Hand-over after the visit.

The customer is a small firm that builds walking trainers to order, one clinic at a time, and expects to sell 40 a year. It wants a wearable exoskeleton for both legs, for stroke patients. The machine reads the wish to walk from the scalp and takes the step. It is a premium product: safety comes before price.

What they need:

- **Wearers:** up to 100 kg and 1.55 to 1.85 m tall, with hips 340 to 420 mm wide and a waist of 900 to 1,000 mm, in their own flat shoes. Patients change through the day. The therapist should set all sizes with hand keys, with the patient seated and the covers left on.
- **Hips and knees:** help of up to 98 Nm at peak, at up to 150 degrees a second. The hip needs 95 degrees forward and 15 back, the knee 100 degrees of bend. Each leg must be free to swing 20 degrees out to the side.
- **Ankles:** some patients have no strength there. The foot must not drop in the swing, and the ankle must carry 140 Nm at push-off.
- **Mass and size:** under 30 kg, carried to the floor and not by the patient. Standing in it, the patient must pass a clear opening of 900 mm at every setting.
- **Stop or loss of supply:** the patient must not collapse. The trunk may sink at 15 degrees a second at most. A helper must then be able to bend the knees by hand.
- **Supply:** two hours of walking on a 25.2 V battery, which suits the firm's chargers.
- **Signals:** the clinic's computer decodes them and sends back the step command. It wants 64 channels, and no cable may trail from the patient to it.
- **Electrical safety:** IEC 60601-1.

# The design

**What one leg has to carry**

The worst case is everything standing on one leg. I budget 23.4 kg for the machine, so with a 100 kg wearer 123.4 × 9.81 = 1,210 N acts under the middle of one foot. Thigh and shank are each about 0.245 of body height, so both links must cover 380 to 453 mm.

At the knee I allow 8 degrees of bend in stance. With both links at 460 mm the joint then lies 460 × sin 4° = 32 mm off the load line, which asks 39 Nm. The hip is worst off with a straight leg held level. The wearer's leg, 16 kg at 0.35 m, asks 55 Nm, and I estimate 31 Nm more for the machine's leg with short links: 86 Nm in all. The longest links, with a tall wearer's leg, can take this past the 98 Nm that the brief asks for.

**Drives that pass the door**

At the widest setting with the longest thigh, the knee's link stands about 298 mm from the middle. The opening leaves 152 mm outboard of it. Motors at the waist with belts would be slimmer at the knee. But 98 Nm on a 110 mm pulley is a belt pull of 1.8 kN, and the belt would need a new length for every patient. I put the drives on the joints and make them flat.

One module serves both hips and both knees. A frameless motor of 76 mm turns a hollow strain-wave gear of 110 mm, 100:1. With 70% efficiency, 0.73 Nm gives 51 Nm rated and 1.4 Nm gives 98 Nm at peak; the gear itself is good for 110. At 200 degrees a second the motor runs at 3,333 rpm. The knee's 39 Nm is within the rating. The hip's 86 Nm or more is not, so a level leg can be held only briefly, and the longest perhaps not at all: the software must bend the knee first.

The motor rides on the lower link. The gear's output holds the upper one through a torque-sensing disc of 42CrMo4. The gear's crossed-roller bearing carries the limb. The disc has two spokes of 22 mm in line with the link for the sideways moment, and two of 6 mm for the strain gauges. Some sideways moment still disturbs the reading. The error must be measured on a loaded leg, and the disc changed if calibration can't remove it.

**Feet that must not meet**

The shank leans in by 8 degrees to bring the foot 113 mm inboard of the knee. With plumb legs at the narrowest setting, the middles of the feet would be 2 × (190 − 113) = 154 mm apart, but each ankle is about 205 mm wide over its screw heads. So the leg stands 4 degrees out and the ankle is canted back to keep the sole flat. That leaves about 60 mm between the ankles, and about 30 in passing with a short thigh and a long shank. The price is a wide stance, with the feet 264 mm apart, and 410 at the widest and longest setting. If patients can't shift their weight that far, shanks and ankles must change.

A driven sideways axis would add another 1.4 kg of motor and gear to each leg. I use a free hinge from 4 to 25 degrees, which rests on a set screw 23 mm below its pin. On one leg, with the shortest thigh and the longest shank, the foot is 64 mm inboard of the pin: 78 Nm, or 3.4 kN on the screw. The 8 mm pin, in double shear, sees about 36 MPa from this load.

**Legs that change length**

Sets of fixed links would mean rebuilding a leg between patients. Instead a flat 7075 bar slides in a milled 6061 channel, and two M6 screws clamp it. The thigh runs from 330 to 460 mm, the shank from 370 to 459.

The thigh bar is 36 × 14 mm. Lightening slots would save 53 g a bar but bring 150 MPa beside the knee, so it has none. The weakest section of its shaft is at the cuff's lower holes, with the longest shank: 1,210 N × 87 mm = 105 Nm over 846 mm³, or 124 MPa. Where the bar thins to 10 mm at the knee's head there is no hole, but 1,210 N × 90 mm = 109 Nm over 819 mm³ brings 133 MPa. Both are far below yield, but the edges of the holes are near the fatigue limit of 7075. If it breaks, the patient falls: bar and rail must grow thicker by an amount still to be worked out. The shank bar is strained as hard at its lower clamp hole as this one at the cuff's, and must grow too. So must the carrier between gear and rail: at the knee's first screws, 144 Nm over 1,152 mm³ brings 125 MPa.

At the pelvis, bent 5052 arms slide on a milled back plate. The same clamp plates lock them.

**An ankle that is strong one way**

A driven ankle would need more than this module's 98 Nm. Even the same motor and gear, 1.4 kg at 0.9 m, would cost the hip 12 Nm. But a weak ankle needs strength only against leaning forward, and a hard stop gives that.

The 140 Nm goes down the outer side alone. The shank bar carries an adjustable screw, which meets a steel pin 50 mm from the axis with 2.8 kN. From there the moment runs through a 6 mm stirrup of 5083 into an 8 mm sole plate of 7075. A light yoke steadies the inner pivot.

Two torsion springs hold the foot level with 6.4 Nm together. Foot, shoe and footplate, about 3.7 kg, would ask 5.4 Nm even if they hung 150 mm ahead.

**Stopping without a fall**

The stop button cuts motor power and a separate brake supply. Spring-applied brakes then lock the knees with 1.2 × 100 = 120 Nm, gear friction aside. A finger reaches each release lever through the shell.

With brakes on the hips too, a helper would have four levers to hold while seating the patient. Each hip instead has a relay whose resting contacts short the motor. I estimate that a trunk leaning with 70 Nm sinks at under 10 degrees a second. But a heavy wearer's trunk, 68 kg at 0.33 m, asks 220 Nm when bent level, and could reach 31. So each hip needs the knee's brake beside its relay, which still slows the trunk if the brake slips or is freed. With 110 Nm a hip, and a little more for the back box, the brake's 120 is nearly used up and the gear's 110 is passed. Unless its maker allows more at standstill, the gear must be larger; then the hold must be tested. A helper's two hands must be able to free all four brakes at once; held open at half voltage, all four draw less than two do now. So each leg's two brakes need a common release that works at every thigh length, which is still to be worked out. The model below has none of the changes that I still ask for, and I hold it back until hip brakes, thigh and shank bars, carriers and stirrups are right.

**Power and signals**

The pack holds 8.4 Ah and gives 60 A, or 90 A for ten seconds. The four motors take 44 A rated and 84 A at peak. Walking should take about 4 A.

A 64-electrode cap plugs into an isolated amplifier in the back box, and a Wi-Fi module links it to the clinic's computer. One 8.5 mm harness runs down each leg through the hollow drives, with slack loops at the slides. Its plug housings go on after threading, because they would not pass the shafts.

**Making forty a year**

No shell repays a mould at 40 to 80 pieces a year. Shells, covers, back box and footplates are sintered in PA12, so bosses and ribs cost nothing extra and no draft is needed. Motor housings are turned, with stator seat and bearing seat bored in one chucking; rotor shafts are turned and their journals ground. Links and rails are milled. Hip link and thigh bar are symmetrical through their thickness and serve either leg turned over. Arms, stirrups, yokes and cuff bands start as laser-cut plate, so their bends need generous radii. Brace and thigh cuff are ABS sheet bent hot. Motors, gears, brakes, encoders, bearings, battery, cap and amplifier are bought.

Each drive is built and bolted up as a unit. The order is back plate, arms, hinges, hip drive, thigh bar, knee drive, foot, covers and cuffs, then brace and back box. For service, a driver board lies under one shell, and the box opens with four screws.

**Against the brief**

- 100 kg wearer: static strength met by calculation in 7075, with 240 MPa in the cuff bands against about 500 at yield. The stirrup's 195 is too near the 215 of 5083. On one leg the knee gear's bearing is tilted with up to 143 Nm, which its maker must confirm. Fatigue: missed until thigh and shank bars and carriers are thicker, and then to be tested, at the thigh bar above all.
- Height: met for average legs, with 330 to 460 and 370 to 459 mm. Shorter or longer ones must be measured first.
- Hips: met, with 309 to 449 mm between the screw heads. Waist: met, with 840 to 1,040 mm. The largest girths need the hips set wider, to make room for the brace.
- Setting with keys, seated, covers on: met for leg lengths and hip width. Missed for the brace's rear screws, which are reached from inside before the patient gets in. Back box and hip arms leave no room for a key from outside, so these screws must stay put between patients and the waist straps do the setting: 25 steps of 5 mm give 125 mm for the 100 asked, where 21 would leave only 5 mm to spare.
- 98 Nm: not shown, as the assumed efficiency leaves nothing over. It must be measured, and the motor enlarged if it is lower. Speed: met, 200 degrees a second by rating. Both at once: to be tested, as 98 Nm × 2.62 rad/s / 0.7 asks 367 W of a 260 W motor. Its maker must allow such peaks, or it must grow.
- Travel: met, with hip 108 and 21 degrees, knee 112, sideways 25.
- Foot drop: met by calculation, 6.4 Nm against 5.4.
- 140 Nm at the ankle: missed until the stirrup is thicker, and then to be tested. I estimate 195 MPa at the stirrup's outer front bend, only 9% under its fatigue limit for a load that comes and goes. A crack means a fall, so the stirrup must be thicker, with bends of larger radius, and each ankle a few millimetres wider. The sizes, and the room left for shoe and springs, are still to be worked out.
- Mass: met by estimate, though the pieces add up to about 26.9 kg, well over my budget. That raises the one-leg loads by 3% and leaves little room for additions. The weight goes through the footplates to the floor.
- Own flat shoes: to be tested, with 114 mm between the heel walls.
- 900 mm opening: met, 814 mm at the widest.
- No collapse, bending the knees by hand: provided for, to be tested. Slow sinking: missed by my estimate when the trunk bends far forward.
- Two hours: 8.4 Ah / 4 A = 2.1 hours on a fresh pack. To be tested. With 5% of its capacity lost it falls short, so the pack must be larger.
- 25.2 V: met, with seven cells in series. The firm must confirm that its chargers give 29.4 V.
- 64 channels and no trailing cable: met.
- IEC 60601-1: to be tested.
- Cost: not costed.

design.py (build123d, millimetres) builds the pieces and their assembly, and ends with product, the parts list, where each made piece names the folder of its shop programs. Its other words: bodies: what moves as one, the first standing still; joins: how the copies of a body hold; joints: a tree, each at 0 in the pose drawn; stops: copies that meet at the end of a range; couples: gears, screws, belts and cables; springs: their two ends; cables: drawn only; order: each copy with the way it comes from, and how far; show: about six seconds of the product at work; stands: false if it is held, hung or bolted down; mounted: what a wall, door or bench holds; yearly: how many are made in a year; spec: the ratings, loads, sizes and flows of such a product; drives: what moves each axis; tools: tool points with their payload; tolerances: datums, sizes and fits that matter, by piece. Part 1 of 5:

FILE: design.py
"""Brain-controlled lower-limb rehabilitation exoskeleton: lumbar brace, two legs with driven hips and knees, sprung ankles."""

import functools
import math
from bisect import bisect
from collections import defaultdict, namedtuple
from itertools import accumulate

from build123d import *


# Pelvis pieces have x to the wearer's left, y rearward, z up from the hinge pins.
# Leg pieces have X down the link, Z outboard along the joint's axis, and Y rearward on the left leg.
LEFT, RIGHT = 1, -1
SIDE = {LEFT: "left", RIGHT: "right"}

# ---- Skeleton
HINGE_X, HINGE_Y = 190, -22
HIP_DROP, THIGH, SHANK, ANKLE_HEIGHT = 86, 330, 370, 114
FOOT_INSET = 113
SLANT = 8  # the shank leans in toward the ankle
# A leg never hangs plumb: it rests on its inward stop, and the ankle is canted back by the same angle so that the sole lies flat.
STANCE = 4  # at the narrowest hip width the two ankles stand 61 mm apart, and pass at least 34 apart at any length of the links
HINGE_Z = 906
Pose = namedtuple("Pose", "sideways hip knee ankle")
POSE = {LEFT: Pose(6, 18, 42, 11), RIGHT: Pose(20.5, -5, 24, 11)}
SIDEWAYS_RANGE, HIP_RANGE, KNEE_RANGE, ANKLE_RANGE = (STANCE, 25), (-21, 108), (-2, 112), (-25, 20)
WIDTH_TRAVEL, THIGH_TRAVEL, SHANK_TRAVEL = 70, 130, 90
SEATED = 80  # hips and knees, while lengths are set

# ---- Fits and holes
CLEAR = {2: 2.4, 2.5: 2.9, 3: 3.4, 4: 4.5, 5: 5.5, 6: 6.6, 8: 9}
PITCH = {2: 0.4, 2.5: 0.45, 3: 0.5, 4: 0.7, 5: 0.8, 6: 1, 8: 1.25}
SLIP, BOND, PRESS, DOWEL_PRESS, BEARING_PRESS, LEAD_IN = 0.04, 0.02, 0.03, 0.02, 0.01, 0.4
SUNK_HEAD = 2.24  # ISO 10642 head, in diameters
PILOT_HOLE, RIVET_HOLE = 2.3, 4.2  # for 2.9 mm tapping screws, and 4 mm rivets
INSERT_D, INSERT_L = 5, 8  # M4 heat-set insert
WALL = 2  # shells and covers

# ---- Drive module, the same at hips and knees
RATIO, RATED_NM, PEAK_NM, SPEED = 100, 51, 98, 200  # 0.73 and 1.4 Nm at the motor, 70% through the gear
LINK_T, LINK_R, LINK_BORE, LINK_PCD = 10, 48, 54, 65
STOP_R, STOP_W, STOP_SPAN, STOP_Z = 45, 8, 9, -4  # a lug of the carrier; a runaway at full speed puts 360 Nm on it, 175 MPa
DISC_D, DISC_Z, DISC_BORE, HUB_D, HUB_PCD, RIM_BORE, SPOKE_W, DISC_WINDOW = 76, (5, 11), 16, 38, 28, 50, 6, 7.5
LOAD_SPOKE_W = 22  # the two spokes in line with the link take the leg's sideways moment
CARRIER_R, CARRIER_Z, CARRIER_BORE, WINDOW_W = 56, (12, 20), 70, 14
# Wearer and machine on one leg, 1210 N under the middle of the foot, bend the knee's carrier by 131 Nm: 115 MPa through the first screw holes of its tab.
TAB_TOP, TAB_STEP, SADDLE_R, SADDLE_SPAN = 28, 102, 62, 56
GEAR_D, GEAR_Z, GEAR_PCD, GEAR_SPIGOT = 110, (20, 42), 102, 80  # size 25 flat strain-wave unit
HOUSING_D, FLANGE_TOP, HOUSING_TOP, HOUSING_WAIST, HOUSING_RIB_W, HOUSING_WELL, HOUSING_FLOOR = 88, 47, 70, 81, 8, (32, 72), 41
STATOR_D, STATOR_BORE, STACK_Z = 76, 48, (52, 60)
SHAFT_D, SHAFT_BORE, SHAFT_Z, SHAFT_FLAT, ROTOR_SEAT, ROTOR_Z = 17, 13.5, (28, 82), 7.8, 24, (51, 61)
TUBE_D, TUBE_WALL, TUBE_Z = 12.7, 0.8, (9, 82.5)  # keeps the cables off the spinning shaft
BEARING_D, BEARING_W, FRONT_BEARING_Z, REAR_BEARING_Z = 26, 5, 42, 69  # ball bearing 6803
WAVE_TOP, BRAKE_HUB_Z = 37, 77
CAP_Z, CAP_PCD = (68.5, 76), 82
SHIELD_D, SHIELD_BORE, SHIELD_T, SHIELD_TOP, SKIRT_BORE = 75, 35, 0.5, 65, 72  # keeps the field of magnets and winding from the rotor encoder
LEAD_SLOT_R, LEAD_SLOT_W, LEAD_ANGLE = (22, 32.5), 7, 300
BRAKE_D, BRAKE_SEAT, BRAKE_TOP, BRAKE_PCD, BRAKE_DISC_Z = 56, 82, 87, 50, (78, 80)
RELEASE_TIP, RELEASE_W, RELEASE_Z, RELEASE_HOLE = 58, 8, (79, 82), 20  # hand release of the knee brake, and the finger hole to it
BOARD_D, BOARD_BORE, BOARD_PCD, BOARD_T, BOARD_ANGLES = 88, 13, 68, 1.6, (35, 120, 240, 325)
SPACER_L = {"hip": 8, "knee": 15}
HEAD_ANGLE, HEAD_R, HEAD_GROOVE = 31, 45.5, (4, 2)  # output encoder's read head, clear of lug and link on either leg, and the groove for its lead
GAUGE_RING, GAUGE_T = (40, 47), 0.3

# ---- Telescopic links
RAIL_X, RAIL_W, WEB_T, BAR_W, RAIL_SLOT = 70, 60, 7, 36, 6.5
RAIL_T = WEB_T + LINK_T
RAIL_L = {"thigh": 196, "shank": 158}
FLANK_Y = 24
TAB_END, TAB_SCREWS, TAB_DOWEL, FORK_W = 118, (80, 110), 95, 22
CLAMP_X, CLAMP_PLATE = (14, 54), (58, 20, 3)
COVER_SCREWS = {"thigh": (61,), "shank": (84, 126)}  # along the rail
CUFF_SCREWS, CUFF_SCREW_Y, CUFF_SPACER_D, COVER_RESTS = (211, 241), 10, 10, (156, 262)  # below the hip
BAR_START, SHANK_BAR_T = 3, 13  # the shank bar runs down to the ankle in one piece; wearer and machine on one leg: 127 MPa through its lower clamp hole
THIGH_BAR_T, THIGH_HEAD_END, THIGH_COVE_R = 14, -41, 10  # a cove on each face leads from the head up to the shaft, clear of the knee's encoder
CHANNEL_DEPTH = {"thigh": (LINK_T + THIGH_BAR_T) / 2, "shank": LINK_T}

# ---- Leg shells and covers
COVER_FACE, COVER_RIM, SHELL_RIM = -17, 18.5, 19  # 10 mm are free for the harness between link and cover
HIP_COVER_R, KNEE_COVER_R, COVER_EDGE = 53, 65, 8
HIP_DRUM, KNEE_DRUM = 69, 78  # radii
THIGH_SEAM, SLEEVE_START, SLEEVE_END = 141, 146, 243
SLEEVE_SCREWS, SLEEVE_SCREW_Y = (162, 204), 36.5
SIDE_SCREW = (105, 26)
HIP_COVER_SCREWS, HIP_COVER_R_SCREW = (70, 215), 42.5
HIP_COVER_MOUTH, HIP_COVER_SILL = ((-60, -38), (-26, 34)), 48  # for the neck, and the harness behind it
SHANK_COVER_END, SHANK_SEAM_SLOPE = 192, 0.085
SHANK_COVER_START = 44  # below the knee: its front wall begins with a blunt edge
SHANK_SIDE_SCREW, SHANK_SIDE_GRIP = (105, -10), 9  # into the front of the rail
ADJUST_SLOT_W = 7  # the key reaches the length clamps through it
# Rows of the white shells: along the link, half width, height.
HIP_SHELL = [(-HIP_DRUM, HIP_DRUM, 102), (20, 66, 102), (42, 57, 101), (56, 52, 94), (68, 48, 79), (86, 46, 68), (121, 44, 65)]
HIP_LIP = [(100, 42, 40), (120, 42, 39), (THIGH_SEAM, 42, 37)]
THIGH_SHELL = [(SLEEVE_START, 43, 47), (195, 45, 51), (SLEEVE_END, 46, 53)]
KNEE_SHELL = [(-KNEE_DRUM, KNEE_DRUM, 108), (20, 75, 108), (44, 65, 104), (62, 55, 94), (80, 49, 83), (102, 45, 75), (134, 43, 66), (204, 41, 48), (258, 36, 26)]

# ---- Sideways hinge
HANGER_X, HANGER_W, HANGER_Z = (159, 169), 52, (-14, 118)
BRACKET_T, BRACKET_W, BRACKET_Z, LUG_R = 10, 50, (-11, 18), 8
BRACKET_SCREW_Y, BRACKET_SCREW_Z, BRACKET_DOWEL_Z, BRACKET_DOWEL = 12, -2, 11, 6  # the dowels carry the hip's torque
KNUCKLE_W, FORK_END, FORK_ROOT, FORK_SCREW, FORK_X = 36, 44, 17, 32, (-9, 11)
FORK_DOWEL, FORK_DOWEL_Y, FORK_PILOT = 6, 12, 5.5  # pressed through fork and hip link: 4.1 kN each at peak torque, in double shear
HINGE_PIN, NECK_W, HEEL_SPAN, ROOT_R = 8, 10, (3.5, 7.5), 3.4
HINGE_BUSH_D, HINGE_BUSH_L = 10, 15
# The leg stands on a set screw in the bracket's tail: 3 kN on one leg, 130 MPa under its tip; a quarter turn moves the ankle by 11 mm
STANCE_ARM, STANCE_PAD, STANCE_SCREW_L, TAIL_END, TAIL_W = 23, (18.5, 26.5), 20, 31, 18

# ---- Pelvis frame; behind the brace
BACK_Y, BACK_T, TONGUE_T, GROOVE = 120, 12, 8, 3
BACK_W, BACK_Z, BACK_WINDOW, TONGUE_W, TONGUE_TOP = 288, (40, 130), (112, 44), 124, 280
ARM_T, ARM_H, ARM_Z, ARM_R, ARM_START, ARM_END, ARM_WINDOW, ARM_WINDOW_Y = 10, 74, 85, 16, 10, -50, (72, 16), 40
ARM_SCREWS_X, ARM_SLOT_Z, ARM_SLOT = (92, 92 + CLAMP_X[1] - CLAMP_X[0]), 18, 8  # the width is clamped by the same plates as the lengths
HANGER_SCREWS, HANGER_WINDOW, PELVIS_SCREW_Y = (16, 22), 32, 17
BOX, BOX_Z, BOX_WALL, BOX_R, LID_T = (300, 166, 56), 218, 3, 18, 9
BOX_SCREWS = [(x, y) for x in (-48, 48) for y in (-56, 38)]
LID_SCREWS = [(x, y) for x in (-138, 138) for y in (-71, 71)]
LID_SLOT, LID_RECESS_D = (5.8, 4.8), 9  # as wide as an ISO 273 coarse hole, and longer, since lid and box shrink differently
BATTERY, BATTERY_AT, BATTERY_PAD_T, TRAY_WALL, BATTERY_LEAD_X, BOSS_TOP = (152, 74, 47), (0, -40), 6, 2.5, -42, 10
POWER_BOARD, POWER_AT = (132, 74), (64, 41)
CONTROL_BOARD, CONTROL_AT = (60, 74), (-34, 41)
AMPLIFIER, AMPLIFIER_AT = (44, 56, 26), (-98, 51.5)
CAP_PLUG, PLUG_NOSE, JACKSCREW_SPAN, SOCKET_Z = (43, 12, 28), (29, 4, 5), 37, 15  # VHDCI, 68 ways
GLAND_X, PORT_Z, STOP_Y, RESET_Y, SWITCH_Y, JACK_Y = 102, 32, -46, -12, -42, -14
GLAND_D, GLAND_BORE, GLAND_L = 16, 10, 25  # M16, for cables of 5 to 10 mm
PELVIS_COVER_AT = (160, 38)
PELVIS_COVER = [(0, 60, 44), (45, 62, 44), (90, 62, 40), (155, 60, 33)]

# ---- Brace
BRACE_X, BRACE_R, PANEL_T, LINER_T, BACK_GAP, FRONT_GAP = 156, 95, 3, 5, 2, 41
BRACE_SCREW_X, BRACE_SCREWS_Z, BRACE_TRAVEL, BRACE_STRIP = 50, (146, 208, 268), 35, (20, 146, 2)  # slots and waist straps set the girth from 840 to 1040
STUD_ANGLE, STUD_Z, STUD_D, CLIP_RISE = 35, 248, 5.5, 27
WAIST_Z, WAIST_W, WAIST_T, WAIST_LIFT, PIVOT_X, PIVOT_D, BUCKLE_ANGLE = (168, 230), 22, 2.5, 2, 57, 30, 10
RUNG_PITCH, RUNG_SLOT, RUNGS = 5, (2, 12), range(-8, 18)
SUSPENDER_W, SUSPENDER_LEAN, SUSPENDER_RISE = 50, 7, 104
# All webbing has hooks and loops on one face, so that it grips wherever it is laid back on itself (8 N/cm2); fixed ends are box-stitched too.
WEBBING_T, WIRE, FOLD_R, EYE_ANGLE, EYE_R, PILE = 1.5, 3, 1.5, 25, 4, 0.2
PLY = WEBBING_T + PILE
EDGING_T, RIM_W, BINDING_W = 1, 5, 6  # rim of the panels, and bound edge of the liners
CAP_AT, CAP_SIZE, CAP_SEAM_X = (0, -12, 739), (80, 98, 97), 42

# ---- Cuffs
CUFF_X, CUFF_HALF, CUFF_DEPTH, CUFF_REAR_R, CUFF_FRONT_R, CUFF_T = -108, 82, 76, 66, 46, 3
CUFF_STRAPS, LEG_STRAP_W, LOOP_Y, LOOP_SPAN = (70, 172), 45, -16, 14
CUFF_BAND_T, CUFF_BAND_W, CUFF_BAND_Y, CUFF_RIVET_PITCH = 6, 50, (-18, -2, 17), 16  # the band behind the thigh: 240 MPa at peak torque
CALF_AT, CALF_BAND_Z, CALF_HALF, CALF_BACK, CALF_FRONT = 105, 60, 79, 73, -56
CALF_T, CALF_R, CALF_BAND_W, SPINE_Y, CALF_SCREWS = 4, 40, 38, -32, (70, 140)  # the frame: 225 MPa at peak torque
PAD_T, FITTING_T, CALF_STUD_Y, CALF_RIVET_Y, CALF_SIDE_Y = 6, 3, -4, 12, -10
FLAP_T, FLAP_W, FLAP_LAP, FLAP_END = 3, 36, 16, -18

# ---- Ankle and foot: x across, y rearward, z up from the ankle axis
# A weak ankle leans on the forward stop in stance: shank bar, outer pivot, stop, stirrup and sole plate carry a 100 kg wearer's push-off, without help from the inner pivot. Stirrup and shank bar must still grow thicker to last.
ANKLE_NM = 140
STIRRUP_X, STIRRUP_T, STIRRUP_R, STIRRUP_Y, STIRRUP_WINDOW = 60, 6, 9, (-38, 38), (70, 54)
HEAD_T, HEAD_HUB_R, LEVER_END_R = 13, 18, 7.5  # the shank bar's head
YOKE_X, YOKE_T, YOKE_R, YOKE_BACK, YOKE_BAND, YOKE_START, YOKE_SCREWS = 67.5, 5, 48, 88, (38, 60), -30, (-20, 6)
# Pivots and stop pin are drawn onto the cheek by M8 screws: at 2.8 kN their shoulders see 60 MPa of preload and 35 of tilting, and stay seated
ANKLE_PIN, ANKLE_SEAT, PIN_SCREW, PIN_TAIL, ANKLE_PIN_END, BUSH_D, BUSH_END = 20, 12, 8, 10, 92, 23, 82.5
# The therapist sets the forward stop with a screw, anywhere from level to the end of the range; 10 degrees suit walking, 5 standing
ANKLE_STOP_R, ANKLE_STOP_D, ANKLE_STOP_ANGLE, WALKING_STOP = 50, 20, 180, 10
STOP_SCREW_Y, STOP_SCREW_L, STOP_ARM_Z, LOCK_SCREW_Z, LOCK_SCREW_L = -49, 30, (29, 45), 35, 8
LEVER_R, POST_R, POST_D, POST_TOP = 56, 70, 8, 97  # the shank's spring post and the stirrup's stand in line when the foot is level
# An ankle's two centring springs hold a dropped foot level up to 6.4 Nm, and add 0.35 Nm a degree either way: 470 to 730 MPa in a stride, 1130 at the stops
SPRING_WIRE, SPRING_R, SPRING_PITCH, SPRING_X, SPRING_BEND_R, SPRING_REACH, SPRING_PRELOAD, ARBOR_D = 5, 41, 5.2, 84, 12, 73, 18, 72
ANKLE_OVAL, ANKLE_OVAL_ANGLE, HOUSING_X, HOUSING_EDGE, HOUSING_STEP = (102, 64), 42, (68, 100), 17, (6, 83)
PEG_AT, PEG_D = (10, -52), 5  # keeps a housing from turning
ANKLE_CAP_D, ANKLE_DISH_D = 46, 72
TREAD_T, PLATE_T, INSOLE_T, HEEL_Y, TOE_Y, HEEL_TOP, HEEL_WALL = 2, 17, 3, 71, -222, -38, 3  # the axis lies at a shod ankle: 68 mm ahead of the heel, 92 above the insole
PLATE_Z = (TREAD_T - ANKLE_HEIGHT, TREAD_T + PLATE_T - ANKLE_HEIGHT)
SOLE_T, SOLE_INSET, SOLE_END = 8, 2.5, -172  # the plate under heel and ball
SOLE_CELL_W, SOLE_CELL_DEPTH = 16, SOLE_T + 2.5  # hollows under the footplate, clear of the sensors and their lead
SOLE_CELLS = [(9.5, -163, -71), (34, -163, -109), (34, -205, -175)]  # in pairs: across, from, to
STIRRUP_SCREWS = [(x, y) for x in (-45, 45) for y in (-16, 29)]
HEEL_SCREW, COVE = (-4, -78), 3
FOOT_STRAPS, FOOT_STRAP_W, FOOT_LOOP_X, FOOT_LOOP_SPAN, FOOT_LOOP_LEAN = (-72, -140), 50, 65, 21, 40
ANCHOR_SCREW_X, ANCHOR_SCREW_Y, ANCHOR_STRIP = 51, 13, (12, 126, 3)
ANCHOR_TAPPED, ANCHOR_DRILLED = 5, 6  # blind, so that the sole plate's underside, which push-off stretches, stays whole
SENSORS_Y, SENSOR_D, CHANNEL_X, CHANNEL_W = (39, -184), 26, 22, 4

# ---- Wiring
# The harness is a made-up loom: twelve ETFE cores of 0.75 mm2 (1.5 across) and four of 0.25 mm2 (1.1) lie within 6.9 mm, under a braided sleeve with a wall of 0.6 to 0.8.
HARNESS, BATTERY_LEAD, CAP_LEAD, SIGNAL_LEAD, SENSOR_LEAD, ENCODER_LEAD, PLUG_Z = 8.5, 6, 7, 3, 2, 1.5, 18
GROMMET_BORE, HARNESS_Y, GAUGE_LEAD_Y = 10.8, -0.85, 4.35  # harness and gauge lead lie side by side in the shaft
RELAY, RELAY_X, RELAY_SCREW_Y, RELAY_TAB, RELAY_FLANGE_T = (21.5, 35, 28), 67, 24, 6, 2
MOTOR_LEAD, CORES = 2, 1.5  # thickness of the motor's three leads, and of the harness's cores, where they lie side by side
DRIVER_PLUGS = {"in": (2, -26), "out": (30, 0), "motor": (-35, 2), "torque": (3, 13)}
RIM_PLUGS, RIM_PLUG_R = {"rotor": 300, "output": 66, "brake": 342, "sole": 18}, 42.3  # under the board's rim, with their mouths outward
PLUG_L, PEG_BACK, PEG_SPAN = 10, 4.58, 16.7  # Micro-Fit 3.0, 16 ways
MOTOR_PITCH, MOTOR_PLUG_L, BATTERY_PITCH, BATTERY_SOCKET_L = 3.5, 15, 10.9, 25  # MR30 and XT90
POWER_PLUGS = {"battery": (-41, -16.5), "left": (52.6, 14.8), "right": (52.6, -14.8), "stop": (-24, 19), "reset": (-11, 19), "switch": (-51, 31), "charge": (-40, 31), "controller": (-55, 14)}
CONTROL_PLUGS = {"power": (25, 12), "amplifier": (-25, -14)}

# ---- At work: hip, knee and ankle angles at heel strike, foot flat, early and late mid-stance, push-off and toe-off, and twice in the swing, where the springs hold the foot.
# The knee that stands alone bends 8 degrees at most: under a 100 kg wearer and the machine it takes 30 Nm, 40 with the longest links.
STRIDE = [(20, 4, 0), (12, 8, -4), (2, 6, 4), (-8, 2, WALKING_STOP), (-20, 2, WALKING_STOP), (-20, 30, WALKING_STOP), (28, 78, 0), (38, 50, 0)]


# ---------------------------------------------------------------- Drawing aids


def sin(angle):
    return math.sin(math.radians(angle))


def cos(angle):
    return math.cos(math.radians(angle))


def polar(r, angle):
    return r * cos(angle), r * sin(angle)


def bolt_circle(pcd, count, start=0):
    return [polar(pcd / 2, start + 360 * k / count) for k in range(count)]


def both(xs, y):
    """Each x, on both sides of the X axis."""
    return [(x, k * y) for x in xs for k in (-1, 1)]


def outline(corners, plane=Plane.XY):
    """A face from corners (x, y) or (x, y, r): r above 0 is a radius, below 0 a chamfer."""
    spots, edges, ends = [Vector(c[0], c[1]) for c in corners], [], []
    for k, corner in enumerate(corners):
        at, r = spots[k], corner[2] if len(corner) > 2 else 0
        back, on = (spots[k - 1] - at).normalized(), (spots[(k + 1) % len(spots)] - at).normalized()
        half = math.radians(back.get_angle(on)) / 2
        run = r / math.tan(half) if r > 0 else -r
        ends.append((at + back * run, at + on * run))
        if r > 0:
            edges.append(Edge.make_three_point_arc(ends[-1][0], at + (back + on).normalized() * (r / math.sin(half) - r), ends[-1][1]))
        elif r < 0:
            edges.append(Edge.make_line(*ends[-1]))
    edges += [Edge.make_line(a[1], b[0]) for a, b in zip(ends, ends[1:] + ends[:1]) if (a[1] - b[0]).length > 1e-6]
    face = Face(Wire(edges))
    return plane * (face if face.normal_at().Z > 0 else -face)


def hull(circles, plane=Plane.XY):
    """The face inside a belt round circles (x, y, r) that are listed anticlockwise."""
    pairs = list(zip(circles, circles[1:] + circles[:1]))
    ways = [math.degrees(math.atan2(b[1] - a[1], b[0] - a[0]) - math.acos((a[2] - b[2]) / math.dist(a[:2], b[:2]))) for a, b in pairs]
    on = lambda c, angle: Vector(c[0], c[1]) + Vector(*polar(c[2], angle))
    edges = []
    for k, (a, b) in enumerate(pairs):
        sweep = (ways[k] - ways[k - 1]) % 360
        edges += [Edge.make_three_point_arc(on(a, ways[k - 1]), on(a, ways[k] - sweep / 2), on(a, ways[k])), Edge.make_line(on(a, ways[k]), on(b, ways[k]))]
    return plane * Face(Wire(edges))


def sector(r0, r1, a0, a1, plane=Plane.XY):
    """Part of a ring, between two angles."""
    arc = lambda r: Edge.make_three_point_arc(polar(r, a0), polar(r, (a0 + a1) / 2), polar(r, a1))
    face = Face(Wire([arc(r1), Edge.make_line(polar(r1, a1), polar(r0, a1)), arc(r0), Edge.make_line(polar(r0, a0), polar(r1, a0))]))
    return plane * (face if face.normal_at().Z > 0 else -face)


def profile(corners):
    """The half section of a round piece, from corners (diameter, z) or (diameter, z, chamfer)."""
    return outline([(c[0] / 2, c[1], -c[2] if len(c) > 2 else 0) for c in corners], Plane.XZ)


def rounds(spots, d, z0, z1, mode=Mode.ADD, plane=Plane.XY):
    """Bosses of diameter d from z0 to z1 at each spot of the plane, on the piece that is being built."""
    with Locations(*[plane * Pos(*spot[:2], z0) for spot in spots]):
        Cylinder(d / 2, z1 - z0, align=(Align.CENTER, Align.CENTER, Align.MIN), mode=mode)


def holes(spots, d, z0, z1, plane=Plane.XY):
    rounds(spots, d, z0, z1, Mode.SUBTRACT, plane)


def block(xs, ys, zs, mode=Mode.ADD):
    """A box between two values on each axis, on the piece that is being built."""
    with Locations((sum(xs) / 2, sum(ys) / 2, sum(zs) / 2)):
        Box(abs(xs[1] - xs[0]), abs(ys[1] - ys[0]), abs(zs[1] - zs[0]), mode=mode)


def level(z):
    return Plane.XY.offset(z)


def handed(piece, side, about=Plane.XZ):
    return piece if side == LEFT else mirror(piece, about)


CENTRE = [(0, 0)]

# A bend begins on the line through "at" that is square to "heading"; a positive angle folds up.
Bend = namedtuple("Bend", "at heading angle radius")
Strip = namedtuple("Strip", "t bends marks")


def k_factor(radius, t):
    return 0.38 if radius <= t else 0.43 if radius <= 3 * t else 0.5


def allowance(angle, radius, t):
    return math.radians(abs(angle)) * (radius + k_factor(radius, t) * t)


def strip(t, *steps):
    """Straight lengths and bends (angle, inner radius) in turn along X; marks are the flat lengths after each."""
    marks = list(accumulate(allowance(*step, t) if isinstance(step, tuple) else step for step in steps))
    return Strip(t, [Bend((marks[k - 1], 0), 0, *step) for k, step in enumerate(steps) if isinstance(step, tuple)], marks)


EYE_RUN = (2 * FOLD_R - PILE - (FOLD_R + EYE_R + WEBBING_T) * (1 - cos(EYE_ANGLE))) / sin(EYE_ANGLE)
EYE_L = (FOLD_R + EYE_R + WEBBING_T) * sin(EYE_ANGLE) + EYE_RUN * cos(EYE_ANGLE)


def eye(*lap, way=1):
    """Steps that fold webbing's end round a bar and lay it back on itself; lap is the steps that lie there, from the tip."""
    return [*lap, (way * EYE_ANGLE, EYE_R), EYE_RUN, (-way * (180 + EYE_ANGLE), FOLD_R)]


def outer_form(form):
    """The form of an edging that lies on the outside of a bent piece."""
    straights = [b - a for a, b in zip([0, *form.marks[1::2]], form.marks[::2])]
    bends = [(bend.angle, bend.radius + form.t) for bend in form.bends]
    return strip(EDGING_T, straights[0], *(step for pair in zip(bends, straights[1:]) for step in pair))


def flat_edging(corners, form, outer, width):
    """A band along the edge of a flat with those corners, drawn out to the longer bends of the outer form."""
    def drawn_out(x):
        was, now = [0, *form.marks], [0, *outer.marks]
        k = min(bisect(was, x), len(was) - 1)
        return now[k - 1] + (x - was[k - 1]) * (now[k] - now[k - 1]) / (was[k] - was[k - 1])

    edge = outline([(drawn_out(x), *rest) for x, *rest in corners])
    with BuildSketch() as flat:
        add(edge)
        add(Face(edge.outer_wire().offset_2d(-width)), mode=Mode.SUBTRACT)
    return flat.sketch


def bend_moves(t, bends):
    """Where the flat lies before the first bend and after each."""
    places = [Location()]
    for bend in bends:
        line, pivot = Pos(*bend.at) * Rot(0, 0, bend.heading), t + bend.radius if bend.angle > 0 else -bend.radius
        places.append(places[-1] * line * Pos(0, 0, pivot) * Rot(0, -bend.angle, 0) * Pos(-allowance(bend.angle, bend.radius, t), 0, -pivot) * line.inverse())
    return places


def between(faces, x0, x1):
    """What lies of flat faces between two values of X."""
    band = outline([(x0, -2000), (x1, -2000), (x1, 2000), (x0, 2000)])
    return [piece for face in faces for found in face.intersect(band) or [] for piece in found.faces()]


def curled(faces, t, bend):
    """The solids that the flat becomes within one bend, which begins at X = 0."""
    length, up = allowance(bend.angle, bend.radius, t), math.copysign(1, bend.angle)
    pivot, solids = t + bend.radius if up > 0 else -bend.radius, []

    def spot(p, z):
        turn = bend.angle * p.X / length
        return Vector((pivot - z) * sin(turn), p.Y, pivot - (pivot - z) * cos(turn))

    def wall(edge):
        count = 2 + int(edge.length / 4) + 6 * (edge.geom_type != GeomType.LINE)
        rails = [[spot(edge @ (k / count), z) for k in range(count + 1)] for z in (-0.5, t + 0.5)]
        return Face.make_surface_from_curves(*[Edge.make_spline(rail, parameters=list(range(count + 1))) for rail in rails])

    def ring(y0, y1):
        return Solid.revolve(outline([(y0, 0), (y1, 0), (y1, t), (y0, t)], Plane.YZ), abs(bend.angle), Axis((0, 0, pivot), (0, -up, 0)))

    for face in between(faces, -0.5, length + 0.5):
        box = face.bounding_box()
        if abs(face.area - (length + 1) * box.size.Y) < 1e-3:
            solids.append(ring(box.min.Y, box.max.Y))
            continue
        parts = [ring(box.min.Y - 2, box.max.Y + 2)]
        inside = []
        for patch in between([face], 0, length):
            points, triangles = patch.tessellate(0.2)
            a, b, c = max(([points[k] for k in corners] for corners in triangles), key=lambda q: (q[1] - q[0]).cross(q[2] - q[0]).length)
            inside.append(spot((a + b + c) / 3, t / 2))
        edges = [edge for edge in face.edges() if -0.499 < (edge @ 0.5).X < length + 0.499]
        for wire in Wire.combine(edges, 1e-5):
            halves = [e for edge in wire.edges() for e in ([edge.trim(0, 0.5), edge.trim(0.5, 1)] if edge.is_closed else [edge])]
            knife = Shell([wall(edge) for edge in halves])
            parts = [q for part in parts for q in part.split(knife, Keep.ALL) if any(q.is_inside(p) for p in inside)]
        solids += parts
    return solids


def folded(flat, t, bends):
    """A flat blank, with its underside on XY, bent one bend after the other."""
    faces, solids, places = list(flat.faces()), [], bend_moves(t, bends)
    for bend, place in zip(bends, places):
        line = Pos(*bend.at) * Rot(0, 0, bend.heading)
        faces = [line.inverse() * face for face in faces]
        solids += [place * line * solid for solid in [Solid.extrude(face, (0, 0, t)) for face in between(faces, -2000, 0)] + curled(faces, t, bend)]
        faces = [line * face for face in between(faces, allowance(bend.angle, bend.radius, t), 2000)]
    solids += [places[-1] * Solid.extrude(face, (0, 0, t)) for face in faces]
    return solids[0].fuse(*solids[1:], tol=1e-4) if len(solids) > 1 else solids[0]


def sheet_piece(flat, form):
    blank = folded(flat, form.t, form.bends)
    with BuildPart() as piece:
        add(blank)
    return piece.part


def lay(side, origin, heading, inward):
    """Where a bent piece lies: its flat begins at origin, runs along heading and folds toward inward; mirrored in x on the right."""
    turn = lambda v: (side * Vector(v).X, Vector(v).Y, Vector(v).Z)
    return Location(Plane(turn(origin), turn(heading), turn(inward)))


def section(x, y0, y1, z0, z1, n, mid, slope, side):
    """The outline across X at x: y0 to y1 wide at height mid, z0 to z1 high. n: 2 an ellipse, 3 full, 6 nearly square; (above, below) if they differ. Both halves lean in from mid by slope, the draft."""
    y, half, edges = (y0 + y1) / 2, (y1 - y0) / 2, []
    for high, power in zip((z1 - mid, z0 - mid), n if isinstance(n, tuple) else (n, n)):
        if abs(high) < 1e-6:
            edges.append(Edge.make_line((x, y1, mid), (x, y0, mid)))
            continue
        lean = min(slope * abs(high), 0.6 * half)
        turns = [k * math.pi / 400 for k in range(401)]
        rise = [abs(math.sin(t)) ** (2 / power) if 0 < k < 400 else 0 for k, t in enumerate(turns)]
        fine = [Vector(x, y + (half - lean * r) * math.copysign(abs(math.cos(t)) ** (2 / power), math.cos(t)), mid + high * r) for t, r in zip(turns, rise)]
        run = [0, *accumulate((b - a).length for a, b in zip(fine, fine[1:]))]
        spots = [(bisect(run, s := run[-1] * k / 12) - 1, s) for k in range(1, 12)]
        points = [fine[0], *(fine[i] + (fine[i + 1] - fine[i]) * ((s - run[i]) / (run[i + 1] - run[i])) for i, s in spots), fine[-1]]
        ways = [Vector(0, -lean, way * high).normalized() * (run[-1] / 12) for way in (1, -1)]
        edges.append(Edge.make_spline(points, ways, parameters=list(range(13)), scale=False))
    return Wire([edges[side < 0], Edge.make_line((x, y0, mid), (x, y1, mid))] if side else edges)


def rounded(s, depth, how):
    """Rows that close the end s over depth: a "dome", a barrel about "z" (which narrows at its tip), a "drum" with a full shoulder, or "flat" with an edge of that radius."""
    x, y0, y1, z0, z1, n, mid = s
    y, out = (y0 + y1) / 2, []
    for f in (0.12, 0.2, 0.3, 0.4, 0.5, 0.6, 0.7, 0.8, 0.87, 0.93, 0.97, 0.99, 1):
        fy, fz = {"dome": (f, f), "z": (f, 1 - (1 - f) ** 4 * 1.3), "drum": (f, (1 - (1 - f * f) ** 2) ** 0.25), "flat": (1, 1)}[how]
        edge = abs(depth) * (1 - f) * (how == "flat")
        out.append((x + depth * (1 - math.sqrt(1 - f * f)), y + (y0 - y) * fy + edge, y + (y1 - y) * fy - edge, mid + (z0 - mid) * fz + edge, mid + (z1 - mid) * fz - edge, n, mid))
    return out


def even(rows):
    """Rows at even steps, on curves that pass through the given ones and never overshoot them: a loft through uneven sections bulges."""
    flat = [(*r[:5], *(r[5] if isinstance(r[5], tuple) else (r[5], r[5])), r[6]) for r in rows]
    steps = [math.hypot(b[0] - a[0], max(abs(v - u) for u, v in zip(a[1:5], b[1:5]))) for a, b in zip(flat, flat[1:])]
    rates = [[(v - u) / h for u, v in zip(a, b)] for a, b, h in zip(flat, flat[1:], steps)]
    slopes = [rates[0], *([2 * p * q / (p + q) if p * q > 0 else 0 for p, q in zip(a, b)] for a, b in zip(rates, rates[1:])), rates[-1]]
    out, count = [], min(max(round(sum(steps) / 15), 20), 40)
    for i in range(count):
        s, k = i * sum(steps) / (count - 1), 0
        while k < len(steps) - 1 and s > steps[k]:
            s, k = s - steps[k], k + 1
        t, h = s / steps[k], steps[k]
        r = [(1 + 2 * t) * (1 - t) ** 2 * a + t * (1 - t) ** 2 * h * p + t * t * (3 - 2 * t) * b + t * t * (t - 1) * h * q for a, b, p, q in zip(flat[k], flat[k + 1], slopes[k], slopes[k + 1])]
        out.append((*r[:5], (r[5], r[6]), r[7]))
    return out


def laid(rows, wall, start, end, past):
    rows = [(*r[:5], r[5] if len(r) > 5 else 2.5, r[6] if len(r) > 6 else (r[3] + r[4]) / 2) for r in rows]
    if wall:
        slope = lambda k, i: (rows[min(k + 1, len(rows) - 1)][i] - rows[max(k - 1, 0)][i]) / (rows[min(k + 1, len(rows) - 1)][0] - rows[max(k - 1, 0)][0])
        rows = [(r[0], *(r[i] + wall * math.hypot(1, slope(k, i)) * (1 if i % 2 else -1) for i in range(1, 5)), *r[5:]) for k, r in enumerate(rows)]
    for way, how in ((1, start), (-1, end)):
        first, rest = (rows[0], rows[1:]) if way > 0 else (rows[-1], rows[-2::-1])
        first = (first[0] + way * (wall if how else -past * bool(wall)), *first[1:])
        rows = ((rounded(first, way * max(how[0] - wall, 1), how[1]) if how else [first]) + rest)[::way]
    return even(rows)


def body(rows, wall=0.0, start=None, end=None, side=0, past=1.0, draft=1.5, at=Plane.XY):
    """A smooth solid along X through rows (x, y0, y1, z0, z1, n, mid); n and mid may be left off; mid = z0 (a flat bottom) is for solid bodies with square or dome ends only.
    start, end: (depth, "dome", "z", "drum" or "flat") closes that end inside the first or last x, round or with an edge radius, and the next row lies further in than depth; None cuts it square and leaves it open.
    With wall: the room inside, which runs past an open end. side: 1 or -1 gives only what lies above or below mid; a room then reaches 1 past it, so that a half shell is the one less the other. at: where X, Y and Z lie."""
    rows = [(*r[:6], r[6] - side * bool(wall)) for r in laid(rows, wall, start, end, past)]
    near = [(rows[max(k - 1, 0)], rows[min(k + 1, len(rows) - 1)]) for k in range(len(rows))]
    steep = [min(math.hypot(1, max(abs(b[1] - a[1]), abs(b[2] - a[2])) / (b[0] - a[0])), 4) for a, b in near]
    return Solid.make_loft([at * section(*r, math.tan(math.radians(draft)) * s, side) for r, s in zip(rows, steep)])


# ---------------------------------------------------------------- Drive module

LINK_HOLES, HUB_HOLES, GEAR_HOLES = bolt_circle(LINK_PCD, 6), bolt_circle(HUB_PCD, 8, 22.5), bolt_circle(GEAR_PCD, 8, 22.5)
CAP_HOLES, BRAKE_HOLES, BOARD_HOLES = bolt_circle(CAP_PCD, 4, 45), bolt_circle(BRAKE_PCD, 3), [polar(BOARD_PCD / 2, a) for a in BOARD_ANGLES]
DISC_WINDOWS = bolt_circle(LINK_PCD, 6, 21) + bolt_circle(LINK_PCD, 6, -21)
CARRIER_WINDOWS, CAP_WINDOWS = [(a - 7, a + 7) for a in (135, 180, 225, 270)], [(58, 94), (146, 214)]  # from angle, to angle
RELAY_HOLES = both([RELAY_X], RELAY_SCREW_Y)
ROTOR_HEAD_HOLES = [polar(20.5, LEAD_ANGLE + a) for a in (-32, 32)]
OUTPUT_HEAD_HOLES = [polar(HEAD_R, HEAD_ANGLE + a) for a in (-11, 11)]
HEAD_LEAD = polar(HEAD_R + 3, HEAD_ANGLE + 16), polar(SADDLE_R + 4, HEAD_ANGLE + 10)  # from the read head to beside the saddle
SEAL_GROOVE = (77.6, 39, 41)  # root diameter, from, to: O-ring 77 x 1.5
HOUSING_PROFILE = [
    (23, 38, 0.3), (GEAR_SPIGOT - SLIP, 38, LEAD_IN), (GEAR_SPIGOT - SLIP, SEAL_GROOVE[1]), SEAL_GROOVE[:2], SEAL_GROOVE[::2], (GEAR_SPIGOT - SLIP, SEAL_GROOVE[2]),
    (GEAR_SPIGOT - SLIP, GEAR_Z[1]), (GEAR_D, GEAR_Z[1], LEAD_IN), (GEAR_D, FLANGE_TOP, LEAD_IN), (HOUSING_D, FLANGE_TOP), (HOUSING_D, HOUSING_TOP, LEAD_IN),
    (STATOR_D, HOUSING_TOP, LEAD_IN), (STATOR_D, STACK_Z[0]), (STATOR_D - 3, STACK_Z[0]), (STATOR_D - 3, FLANGE_TOP), (BEARING_D + BOND, FLANGE_TOP, LEAD_IN),
    (BEARING_D + BOND, FRONT_BEARING_Z), (23, FRONT_BEARING_Z)]
CAP_PROFILE = [
    (BEARING_D + BOND, CAP_Z[0], LEAD_IN), (SKIRT_BORE, CAP_Z[0]), (SKIRT_BORE, SHIELD_TOP, 0.2), (STATOR_D - SLIP, SHIELD_TOP, LEAD_IN), (STATOR_D - SLIP, HOUSING_TOP), (HOUSING_D, HOUSING_TOP, LEAD_IN),
    (HOUSING_D, CAP_Z[1], LEAD_IN), (22, CAP_Z[1]), (22, REAR_BEARING_Z + BEARING_W + 0.6), (BEARING_D + BOND, REAR_BEARING_Z + BEARING_W + 0.6)]
JOURNAL_D = SHAFT_D + BEARING_PRESS
SHAFT_PROFILE = [
    (SHAFT_BORE, SHAFT_Z[0], 0.5), (JOURNAL_D, SHAFT_Z[0], LEAD_IN), (JOURNAL_D, FRONT_BEARING_Z + BEARING_W), (19.5, FRONT_BEARING_Z + BEARING_W), (19.5, ROTOR_Z[0] - 2.5),
    (28, ROTOR_Z[0] - 2.5, 0.3), (28, ROTOR_Z[0]), (ROTOR_SEAT - SLIP, ROTOR_Z[0]), (ROTOR_SEAT - SLIP, REAR_BEARING_Z - 1, LEAD_IN), (19.5, REAR_BEARING_Z - 1),
    (19.5, REAR_BEARING_Z), (JOURNAL_D, REAR_BEARING_Z), (JOURNAL_D, SHAFT_Z[1], LEAD_IN), (SHAFT_BORE, SHAFT_Z[1], 0.5)]
DISC_PROFILE = [
    (DISC_BORE, DISC_Z[0], LEAD_IN), (RIM_BORE, DISC_Z[0]), (RIM_BORE, DISC_Z[0] - 2), (LINK_BORE - SLIP, DISC_Z[0] - 2, LEAD_IN), (LINK_BORE - SLIP, DISC_Z[0]),
    (DISC_D, DISC_Z[0], LEAD_IN), (DISC_D, DISC_Z[1], LEAD_IN), (DISC_BORE, DISC_Z[1], LEAD_IN)]


def arc_slot(r, a0, a1, width):
    """A slot round the axis between two angles, in the sketch that is being drawn."""
    SlotArc(Edge.make_three_point_arc(*(polar(r, a) for a in (a0, (a0 + a1) / 2, a1))), width)


def housing_waist():
    """The wall round the stator, with a rib for each screw of the end cap."""
    with BuildSketch() as waist:
        Circle(HOUSING_WAIST / 2)
        with PolarLocations(CAP_PCD / 2, len(CAP_HOLES), 45):
            Rectangle(2 * HOUSING_RIB_W, HOUSING_RIB_W)
        fillet([v for v in waist.vertices() if abs(math.hypot(v.X, v.Y) - HOUSING_WAIST / 2) < 0.01], 5.5)
    return waist.sketch


def make_motor_housing():
    waist = housing_waist()
    with BuildPart() as housing:
        revolve(profile(HOUSING_PROFILE), Axis.Z)
        with BuildSketch(level(FLANGE_TOP)):
            Circle(GEAR_D / 2)
            add(waist, mode=Mode.SUBTRACT)
        extrude(amount=HOUSING_TOP - FLANGE_TOP, mode=Mode.SUBTRACT)
        with BuildSketch(level(HOUSING_FLOOR)):  # well round the bearing's seat
            Circle(HOUSING_WELL[1] / 2)
            Circle(HOUSING_WELL[0] / 2, mode=Mode.SUBTRACT)
        extrude(amount=FLANGE_TOP - HOUSING_FLOOR, mode=Mode.SUBTRACT)
        holes(GEAR_HOLES, CLEAR[4], GEAR_Z[1], FLANGE_TOP)
        holes(CAP_HOLES, 3, HOUSING_TOP - 8, HOUSING_TOP)
        holes(CAP_HOLES, 3 - PITCH[3], HOUSING_TOP - 10, HOUSING_TOP)
    return housing.part


def make_end_cap():
    with BuildPart() as cap:
        revolve(profile(CAP_PROFILE), Axis.Z)
        holes(CAP_HOLES, CLEAR[3], HOUSING_TOP - 2, CAP_Z[1])
        holes(BRAKE_HOLES + BOARD_HOLES, 3, *CAP_Z)
        holes(ROTOR_HEAD_HOLES, CLEAR[2], *CAP_Z)
        holes(ROTOR_HEAD_HOLES, 4.4, CAP_Z[1] - 2.3, CAP_Z[1])
        with BuildSketch(level(CAP_Z[0])):
            SlotCenterPoint(polar(sum(LEAD_SLOT_R) / 2, LEAD_ANGLE), polar(LEAD_SLOT_R[1], LEAD_ANGLE), LEAD_SLOT_W)
            for span in CAP_WINDOWS:
                arc_slot(BRAKE_PCD / 2, *span, WINDOW_W)
        extrude(amount=CAP_Z[1] - CAP_Z[0], mode=Mode.SUBTRACT)
    return cap.part


SHIELD_FORM = strip(SHIELD_T, 0)


def flat_encoder_shield():
    with BuildSketch() as flat:
        Circle(SHIELD_D / 2)
        Circle(SHIELD_BORE / 2, mode=Mode.SUBTRACT)
        with Locations(polar(LEAD_SLOT_R[1], LEAD_ANGLE)):  # way for the motor's leads
            Circle(LEAD_SLOT_W / 2, mode=Mode.SUBTRACT)
    return flat.sketch


def make_encoder_shield():
    return sheet_piece(flat_encoder_shield(), SHIELD_FORM)


def make_rotor_encoder_ring():
    """Its hub lifts the magnetic track behind the shield."""
    z0, z1 = CAP_Z[0] - 3, CAP_Z[0] - 0.5
    with BuildPart() as ring:
        revolve(profile([(ROTOR_SEAT, ROTOR_Z[1]), (27, ROTOR_Z[1]), (27, z0), (34, z0), (34, z1), (ROTOR_SEAT, z1)]), Axis.Z)
    return ring.part


def make_rotor_shaft():
    with BuildPart() as shaft:
        revolve(profile(SHAFT_PROFILE), Axis.Z)
        for span in ((SHAFT_Z[0], WAVE_TOP), (BRAKE_HUB_Z, SHAFT_Z[1])):  # flats that drive the wave generator and the brake
            block((SHAFT_FLAT, SHAFT_D), (-SHAFT_D, SHAFT_D), span, Mode.SUBTRACT)
    return shaft.part


def make_torque_disc():
    """Four spokes between hub and rim, from bar that is sold quenched and tempered. The wide pair is bolted in line with the link, and the gauges read the narrow pair."""
    with BuildPart() as disc:
        revolve(profile(DISC_PROFILE), Axis.Z)
        with BuildSketch(level(DISC_Z[0])) as windows:
            Circle(RIM_BORE / 2 - 0.5)
            Circle(HUB_D / 2, mode=Mode.SUBTRACT)
            Rectangle(DISC_D, LOAD_SPOKE_W, mode=Mode.SUBTRACT)
            Rectangle(SPOKE_W, DISC_D, mode=Mode.SUBTRACT)
            fillet(windows.vertices(), 2.3)
        extrude(amount=DISC_Z[1] - DISC_Z[0], mode=Mode.SUBTRACT)
        holes(HUB_HOLES, CLEAR[5], *DISC_Z)
        holes(LINK_HOLES, 5, *DISC_Z)
        holes(DISC_WINDOWS, DISC_WINDOW, *DISC_Z)
    return disc.part


def carrier_plan():
    with BuildSketch() as plan:
        add(hull([(0, 0, CARRIER_R), (*polar(SADDLE_R - 20, -SADDLE_SPAN), 20), (*polar(SADDLE_R - 20, SADDLE_SPAN), 20)]))
        add(sector(CARRIER_BORE / 2, SADDLE_R, -SADDLE_SPAN, SADDLE_SPAN))
        add(outline([(0, -RAIL_W / 2), (TAB_END, -RAIL_W / 2, 4), (TAB_END, RAIL_W / 2, 4), (0, RAIL_W / 2)]))
        fillet([v for v in plan.vertices() if v.X < SADDLE_R and abs(abs(v.Y) - RAIL_W / 2) < 0.01], 12)
        add(outline([(RAIL_X + 2, -FORK_W / 2, 6), (TAB_END + 9, -FORK_W / 2), (TAB_END + 9, FORK_W / 2), (RAIL_X + 2, FORK_W / 2, 6)]), mode=Mode.SUBTRACT)
        Circle(CARRIER_BORE / 2, mode=Mode.SUBTRACT)
    return plan.sketch


def gear_seat():
    """What is milled down for the gear; the two horns of the saddle are left standing beside it."""
    horn, r, far = SADDLE_R * cos(SADDLE_SPAN + 10), GEAR_D / 2 + 0.3, SADDLE_R + 12
    with BuildSketch() as seat:
        Circle(r)
        add(outline([(-far, -far, 9), (horn, -far, 9), (horn, far, 9), (-far, far, 9)]))
    return seat.sketch

def make_carrier():
    """Holds the gear's fixed ring; a saddle round the gear leads the limb's bending into the forked tab for the rail. Its lug stops the joint at both ends of the swing."""
    plan, seat = carrier_plan(), gear_seat()
    with BuildPart() as carrier:
        extrude(level(CARRIER_Z[0]) * plan, TAB_TOP - CARRIER_Z[0])
        extrude(level(CARRIER_Z[1]) * seat, TAB_TOP - CARRIER_Z[1], mode=Mode.SUBTRACT)
        block((TAB_STEP, TAB_END), (-RAIL_W, RAIL_W), (CARRIER_Z[1], TAB_TOP), Mode.SUBTRACT)
        chamfer(carrier.edges().filter_by(GeomType.CIRCLE).filter_by(lambda e: abs(e.radius - CARRIER_BORE / 2) < 0.1).group_by(Axis.Z)[-1], LEAD_IN)
        holes(GEAR_HOLES, 4, *CARRIER_Z)
        holes(OUTPUT_HEAD_HOLES, 2.5, *CARRIER_Z)
        with BuildSketch(level(CARRIER_Z[0])):  # way for the encoder's lead
            SlotCenterPoint(*HEAD_LEAD[::-1], HEAD_GROOVE[0])
        extrude(amount=HEAD_GROOVE[1], mode=Mode.SUBTRACT)
        with BuildSketch(level(STOP_Z)):
            arc_slot(STOP_R, -STOP_SPAN, STOP_SPAN, STOP_W)
        extrude(amount=CARRIER_Z[0] - STOP_Z)
        with BuildSketch(level(CARRIER_Z[0])):
            for span in CARRIER_WINDOWS:
                arc_slot((CARRIER_R + CARRIER_BORE / 2) / 2, *span, WINDOW_W)
        extrude(amount=CARRIER_Z[1] - CARRIER_Z[0], mode=Mode.SUBTRACT)
        holes(both(TAB_SCREWS, FLANK_Y), CLEAR[5], CARRIER_Z[0], TAB_TOP)
        holes(both([TAB_DOWEL], FLANK_Y), 4 + SLIP / 2, CARRIER_Z[0], TAB_TOP)
        holes(RELAY_HOLES, 3, TAB_TOP - 8, TAB_TOP)
        holes(RELAY_HOLES, 3 - PITCH[3], TAB_TOP - 10, TAB_TOP)
    return carrier.part


def d_bore(z0, z1):
    """The bore with a flat that fits the rotor shaft, in the piece that is being built."""
    with BuildSketch(level(z0)) as bore:
        Circle(SHAFT_D / 2 + 0.02)
        with Locations((SHAFT_FLAT + 0.02 + SHAFT_D / 2, 0)):
            Rectangle(SHAFT_D, SHAFT_D, mode=Mode.SUBTRACT)
    extrude(bore.sketch, z1 - z0, mode=Mode.SUBTRACT)


def make_gear_ring():
    """Circular spline and the crossed-roller bearing's outer ring."""
    with BuildPart() as ring:
        revolve(profile([(62, 16), (CARRIER_BORE - SLIP, 16, LEAD_IN), (CARRIER_BORE - SLIP, GEAR_Z[0]), (GEAR_D, GEAR_Z[0], 0.5), (GEAR_D, GEAR_Z[1], 0.5), (GEAR_SPIGOT, GEAR_Z[1], 0.5),
                         (GEAR_SPIGOT, 37.8), (68, 37.8), (68, 28), (86, 28), (86, 22), (62, 22)]), Axis.Z)
        holes(GEAR_HOLES, CLEAR[4], *GEAR_Z)
    return ring.part


def make_gear_output():
    """Flexspline and the crossed-roller bearing's inner ring."""
    with BuildPart() as output:
        revolve(profile([(TUBE_D + SLIP, TUBE_Z[0]), (DISC_BORE - SLIP, TUBE_Z[0], LEAD_IN), (DISC_BORE - SLIP, DISC_Z[1]), (HUB_D, DISC_Z[1]), (HUB_D, 15), (61.9, 15), (61.9, 22.05), (85.9, 22.05),
                         (85.9, 27.95), (67.9, 27.95), (67.9, WAVE_TOP), (64, WAVE_TOP), (64, 26), (TUBE_D + SLIP, 26)]), Axis.Z)
        holes(HUB_HOLES, 5, DISC_Z[1], DISC_Z[1] + 12)
    return output.part


def make_wave_generator():
    with BuildPart() as generator:
        rounds(CENTRE, 63.9, SHAFT_Z[0], WAVE_TOP)
        d_bore(SHAFT_Z[0], WAVE_TOP)
    return generator.part


def make_stator():
    z0, z1 = STACK_Z
    with BuildPart() as stator:
        revolve(profile([(STATOR_BORE, z0), (50, z0), (50, z0 - 4, 1.5), (70, z0 - 4, 1.5), (70, z0), (STATOR_D - SLIP, z0), (STATOR_D - SLIP, z1), (70, z1), (70, z1 + 4, 1.5),
                         (50, z1 + 4, 1.5), (50, z1), (STATOR_BORE, z1)]), Axis.Z)
    return stator.part


def make_ring(bore, outside, z0, z1):
    """Rotor, encoder rings, bearing rings, cable tube, washers and spacers."""
    with BuildPart() as ring:
        rounds(CENTRE, outside, z0, z1)
        holes(CENTRE, bore, z0, z1)
    return ring.part


def make_rotor_read_head():
    with BuildPart() as head:
        extrude(sector(17.5, 23.5, LEAD_ANGLE - 45, LEAD_ANGLE + 45, level(CAP_Z[0] - 3)), 3)
        holes(ROTOR_HEAD_HOLES, 2, CAP_Z[0] - 3, CAP_Z[0])
    return head.part


def make_output_read_head():
    with BuildPart() as head:
        extrude(sector(40.6, 49.5, HEAD_ANGLE - 15, HEAD_ANGLE + 16, level(CARRIER_Z[0] - 3.5)), 3.5)
        holes(OUTPUT_HEAD_HOLES, CLEAR[2.5], CARRIER_Z[0] - 3.5, CARRIER_Z[0])
    return head.part


def make_brake_body():
    """Pressing the lever lifts the armature off the disc, so that a helper can bend the knee without power."""
    z0, z1 = BRAKE_DISC_Z[0] - 0.1, BRAKE_DISC_Z[1] + 0.1
    with BuildPart() as brake:
        revolve(profile([(24, CAP_Z[1]), (BRAKE_D, CAP_Z[1]), (BRAKE_D, BRAKE_TOP, 0.5), (24, BRAKE_TOP, 1), (24, z1), (42, z1), (42, z0), (24, z0)]), Axis.Z)
        block((BRAKE_D / 2 - 1, RELEASE_TIP), (-RELEASE_W / 2, RELEASE_W / 2), RELEASE_Z)
        holes(BRAKE_HOLES, CLEAR[3], CAP_Z[1], BRAKE_TOP)
        holes(BRAKE_HOLES, 6.4, BRAKE_SEAT, BRAKE_TOP)
    return brake.part


def make_brake_disc():
    with BuildPart() as disc:
        rounds(CENTRE, 23, BRAKE_HUB_Z, SHAFT_Z[1])
        rounds(CENTRE, 41, *BRAKE_DISC_Z)
        d_bore(BRAKE_HUB_Z, SHAFT_Z[1])
    return disc.part


def make_shorting_relay():
    """It lies on its mounting flange, with its eight tabs toward +Y."""
    (w, length, h), half = RELAY, (RELAY[1] + RELAY_TAB) / 2
    with BuildPart() as relay:
        block((-w / 2, w / 2), (-half, length - half), (0, h))
        with BuildSketch():
            SlotCenterToCenter(2 * RELAY_SCREW_Y, 9, rotation=90)
        extrude(amount=RELAY_FLANGE_T)
        holes(both([0], RELAY_SCREW_Y), CLEAR[3], 0, RELAY_FLANGE_T)
        with Locations(*[(x, half - RELAY_TAB / 2, z) for x in (-5, 5) for z in (6, 13, 19, 24)]):
            Box(4.8, RELAY_TAB, 0.5)
    return relay.part


def make_driver_board():
    with BuildPart() as board:
        rounds(CENTRE, BOARD_D, 0, BOARD_T)
        holes(CENTRE, BOARD_BORE, 0, BOARD_T)
        holes(BOARD_HOLES, 3.2, 0, BOARD_T)
        (x0, y0), (x1, y1) = DRIVER_PLUGS["in"], DRIVER_PLUGS["out"]
        holes([peg for k in (-0.5, 0.5) for peg in ((x0 + k * PEG_SPAN, y0 - PEG_BACK), (x1 - PEG_BACK, y1 + k * PEG_SPAN))], 3, 0, BOARD_T)
        holes([(DRIVER_PLUGS["motor"][0] + k * MOTOR_PITCH, DRIVER_PLUGS["motor"][1]) for k in (-1, 0, 1)], 1.9, 0, BOARD_T)
    return board.part


def make_grommet():
    """Holds the harness in the middle of the driver board, clear of the cable tube's rim."""
    with BuildPart() as grommet:
        revolve(profile([(GROMMET_BORE, -1.2), (16, -1.2, 0.5), (16, 0), (BOARD_BORE, 0), (BOARD_BORE, BOARD_T), (16, BOARD_T), (16, BOARD_T + 1.2, 0.5), (GROMMET_BORE, BOARD_T + 1.2, 0.8)]), Axis.Z)
    return grommet.part


def make_seal():
    with BuildPart() as seal:
        Torus(39.25, 0.75)
    return seal.part


# ---------------------------------------------------------------- Links


def link_plan(neck, width, swing, blend):
    """A link's round end, cut back where the carrier's lug swings, with a neck toward -X."""
    ends = swing[0] - STOP_SPAN, swing[1] + STOP_SPAN
    with BuildSketch() as plan:
        Circle(LINK_R)
        add(outline([(0, -width / 2), (0, width / 2), (-neck, width / 2, 3), (-neck, -width / 2, 3)]))
        fillet([v for v in plan.vertices() if -LINK_R < v.X < 0 and abs(v.Y) > 1], blend)
        add(sector(STOP_R - STOP_W / 2 - 0.5, LINK_R + 5, *ends), mode=Mode.SUBTRACT)
        with Locations(*[polar(STOP_R, a) for a in ends]):
            Circle(STOP_W / 2 + 0.5, mode=Mode.SUBTRACT)
        Circle(LINK_BORE / 2, mode=Mode.SUBTRACT)
        with Locations(*LINK_HOLES):
            Circle(CLEAR[5] / 2, mode=Mode.SUBTRACT)
    return plan.sketch


def bore_lead_ins(link):
    chamfer([e for e in link.edges().filter_by(GeomType.CIRCLE) if abs(e.radius - LINK_BORE / 2) < 0.1], LEAD_IN)


HIP_COVER_HOLES = [polar(HIP_COVER_R_SCREW, a) for a in HIP_COVER_SCREWS]
FORK_HOLES, FORK_DOWELS = [(FORK_SCREW - HIP_DROP, 0)], both([FORK_SCREW - HIP_DROP], FORK_DOWEL_Y)
CUFF_HOLES, CALF_HOLES = both([x - THIGH for x in CUFF_SCREWS], CUFF_SCREW_Y), both(CALF_SCREWS, FLANK_Y)


def make_hip_link():
    """Turned over, it serves the right leg too."""
    plan = link_plan(HIP_DROP - FORK_ROOT - 6, KNUCKLE_W, (-HIP_RANGE[1], -HIP_RANGE[0]), 8)
    with BuildPart() as link:
        extrude(plan, LINK_T / 2, both=True)
        bore_lead_ins(link)
        holes(FORK_HOLES, CLEAR[6], -LINK_T, LINK_T)
        holes(FORK_DOWELS, FORK_DOWEL - DOWEL_PRESS, -LINK_T, LINK_T)
        holes(HIP_COVER_HOLES, 3, -LINK_T, LINK_T)
    return link.part


def make_thigh_bar():
    """Slides in the thigh rail and ends at the knee; turned over, it serves the right leg too."""
    plan = link_plan(THIGH - RAIL_X - BAR_START, BAR_W - 0.1, KNEE_RANGE, 20)
    wall, clear = THIGH_HEAD_END - THIGH_COVE_R, THIGH_BAR_T + THIGH_COVE_R
    relief = [(wall, LINK_T / 2, THIGH_COVE_R), (2 * LINK_R, LINK_T / 2, 0), (2 * LINK_R, clear, 0), (wall, clear, 0)]
    with BuildPart() as bar:
        extrude(plan, THIGH_BAR_T / 2, both=True)
        for k in (-1, 1):
            extrude(outline([(x, k * z, r) for x, z, r in relief], Plane.XZ), 2 * LINK_R, both=True, mode=Mode.SUBTRACT)
        bore_lead_ins(bar)
        holes([(RAIL_X + x - THIGH, 0) for x in CLAMP_X], 6, -LINK_T, LINK_T)
        holes(CUFF_HOLES, 5, -LINK_T, LINK_T)
    return bar.part


# A rail has its origin where it begins, on the outboard face of its web.
RAIL = {"thigh": Pos(RAIL_X, 0, CARRIER_Z[0]), "shank": Pos(RAIL_X, 0, CARRIER_Z[0]) * Rot(0, SLANT, 0)}
TRAVEL = {"thigh": THIGH_TRAVEL, "shank": SHANK_TRAVEL}


def shank_side_screw(side):
    """Where its head seats in the shank cover, from the rail."""
    return Location(Plane((SHANK_SIDE_SCREW[0], -side * (RAIL_W / 2 + SHANK_SIDE_GRIP), SHANK_SIDE_SCREW[1]), z_dir=(0, -side, 0)))
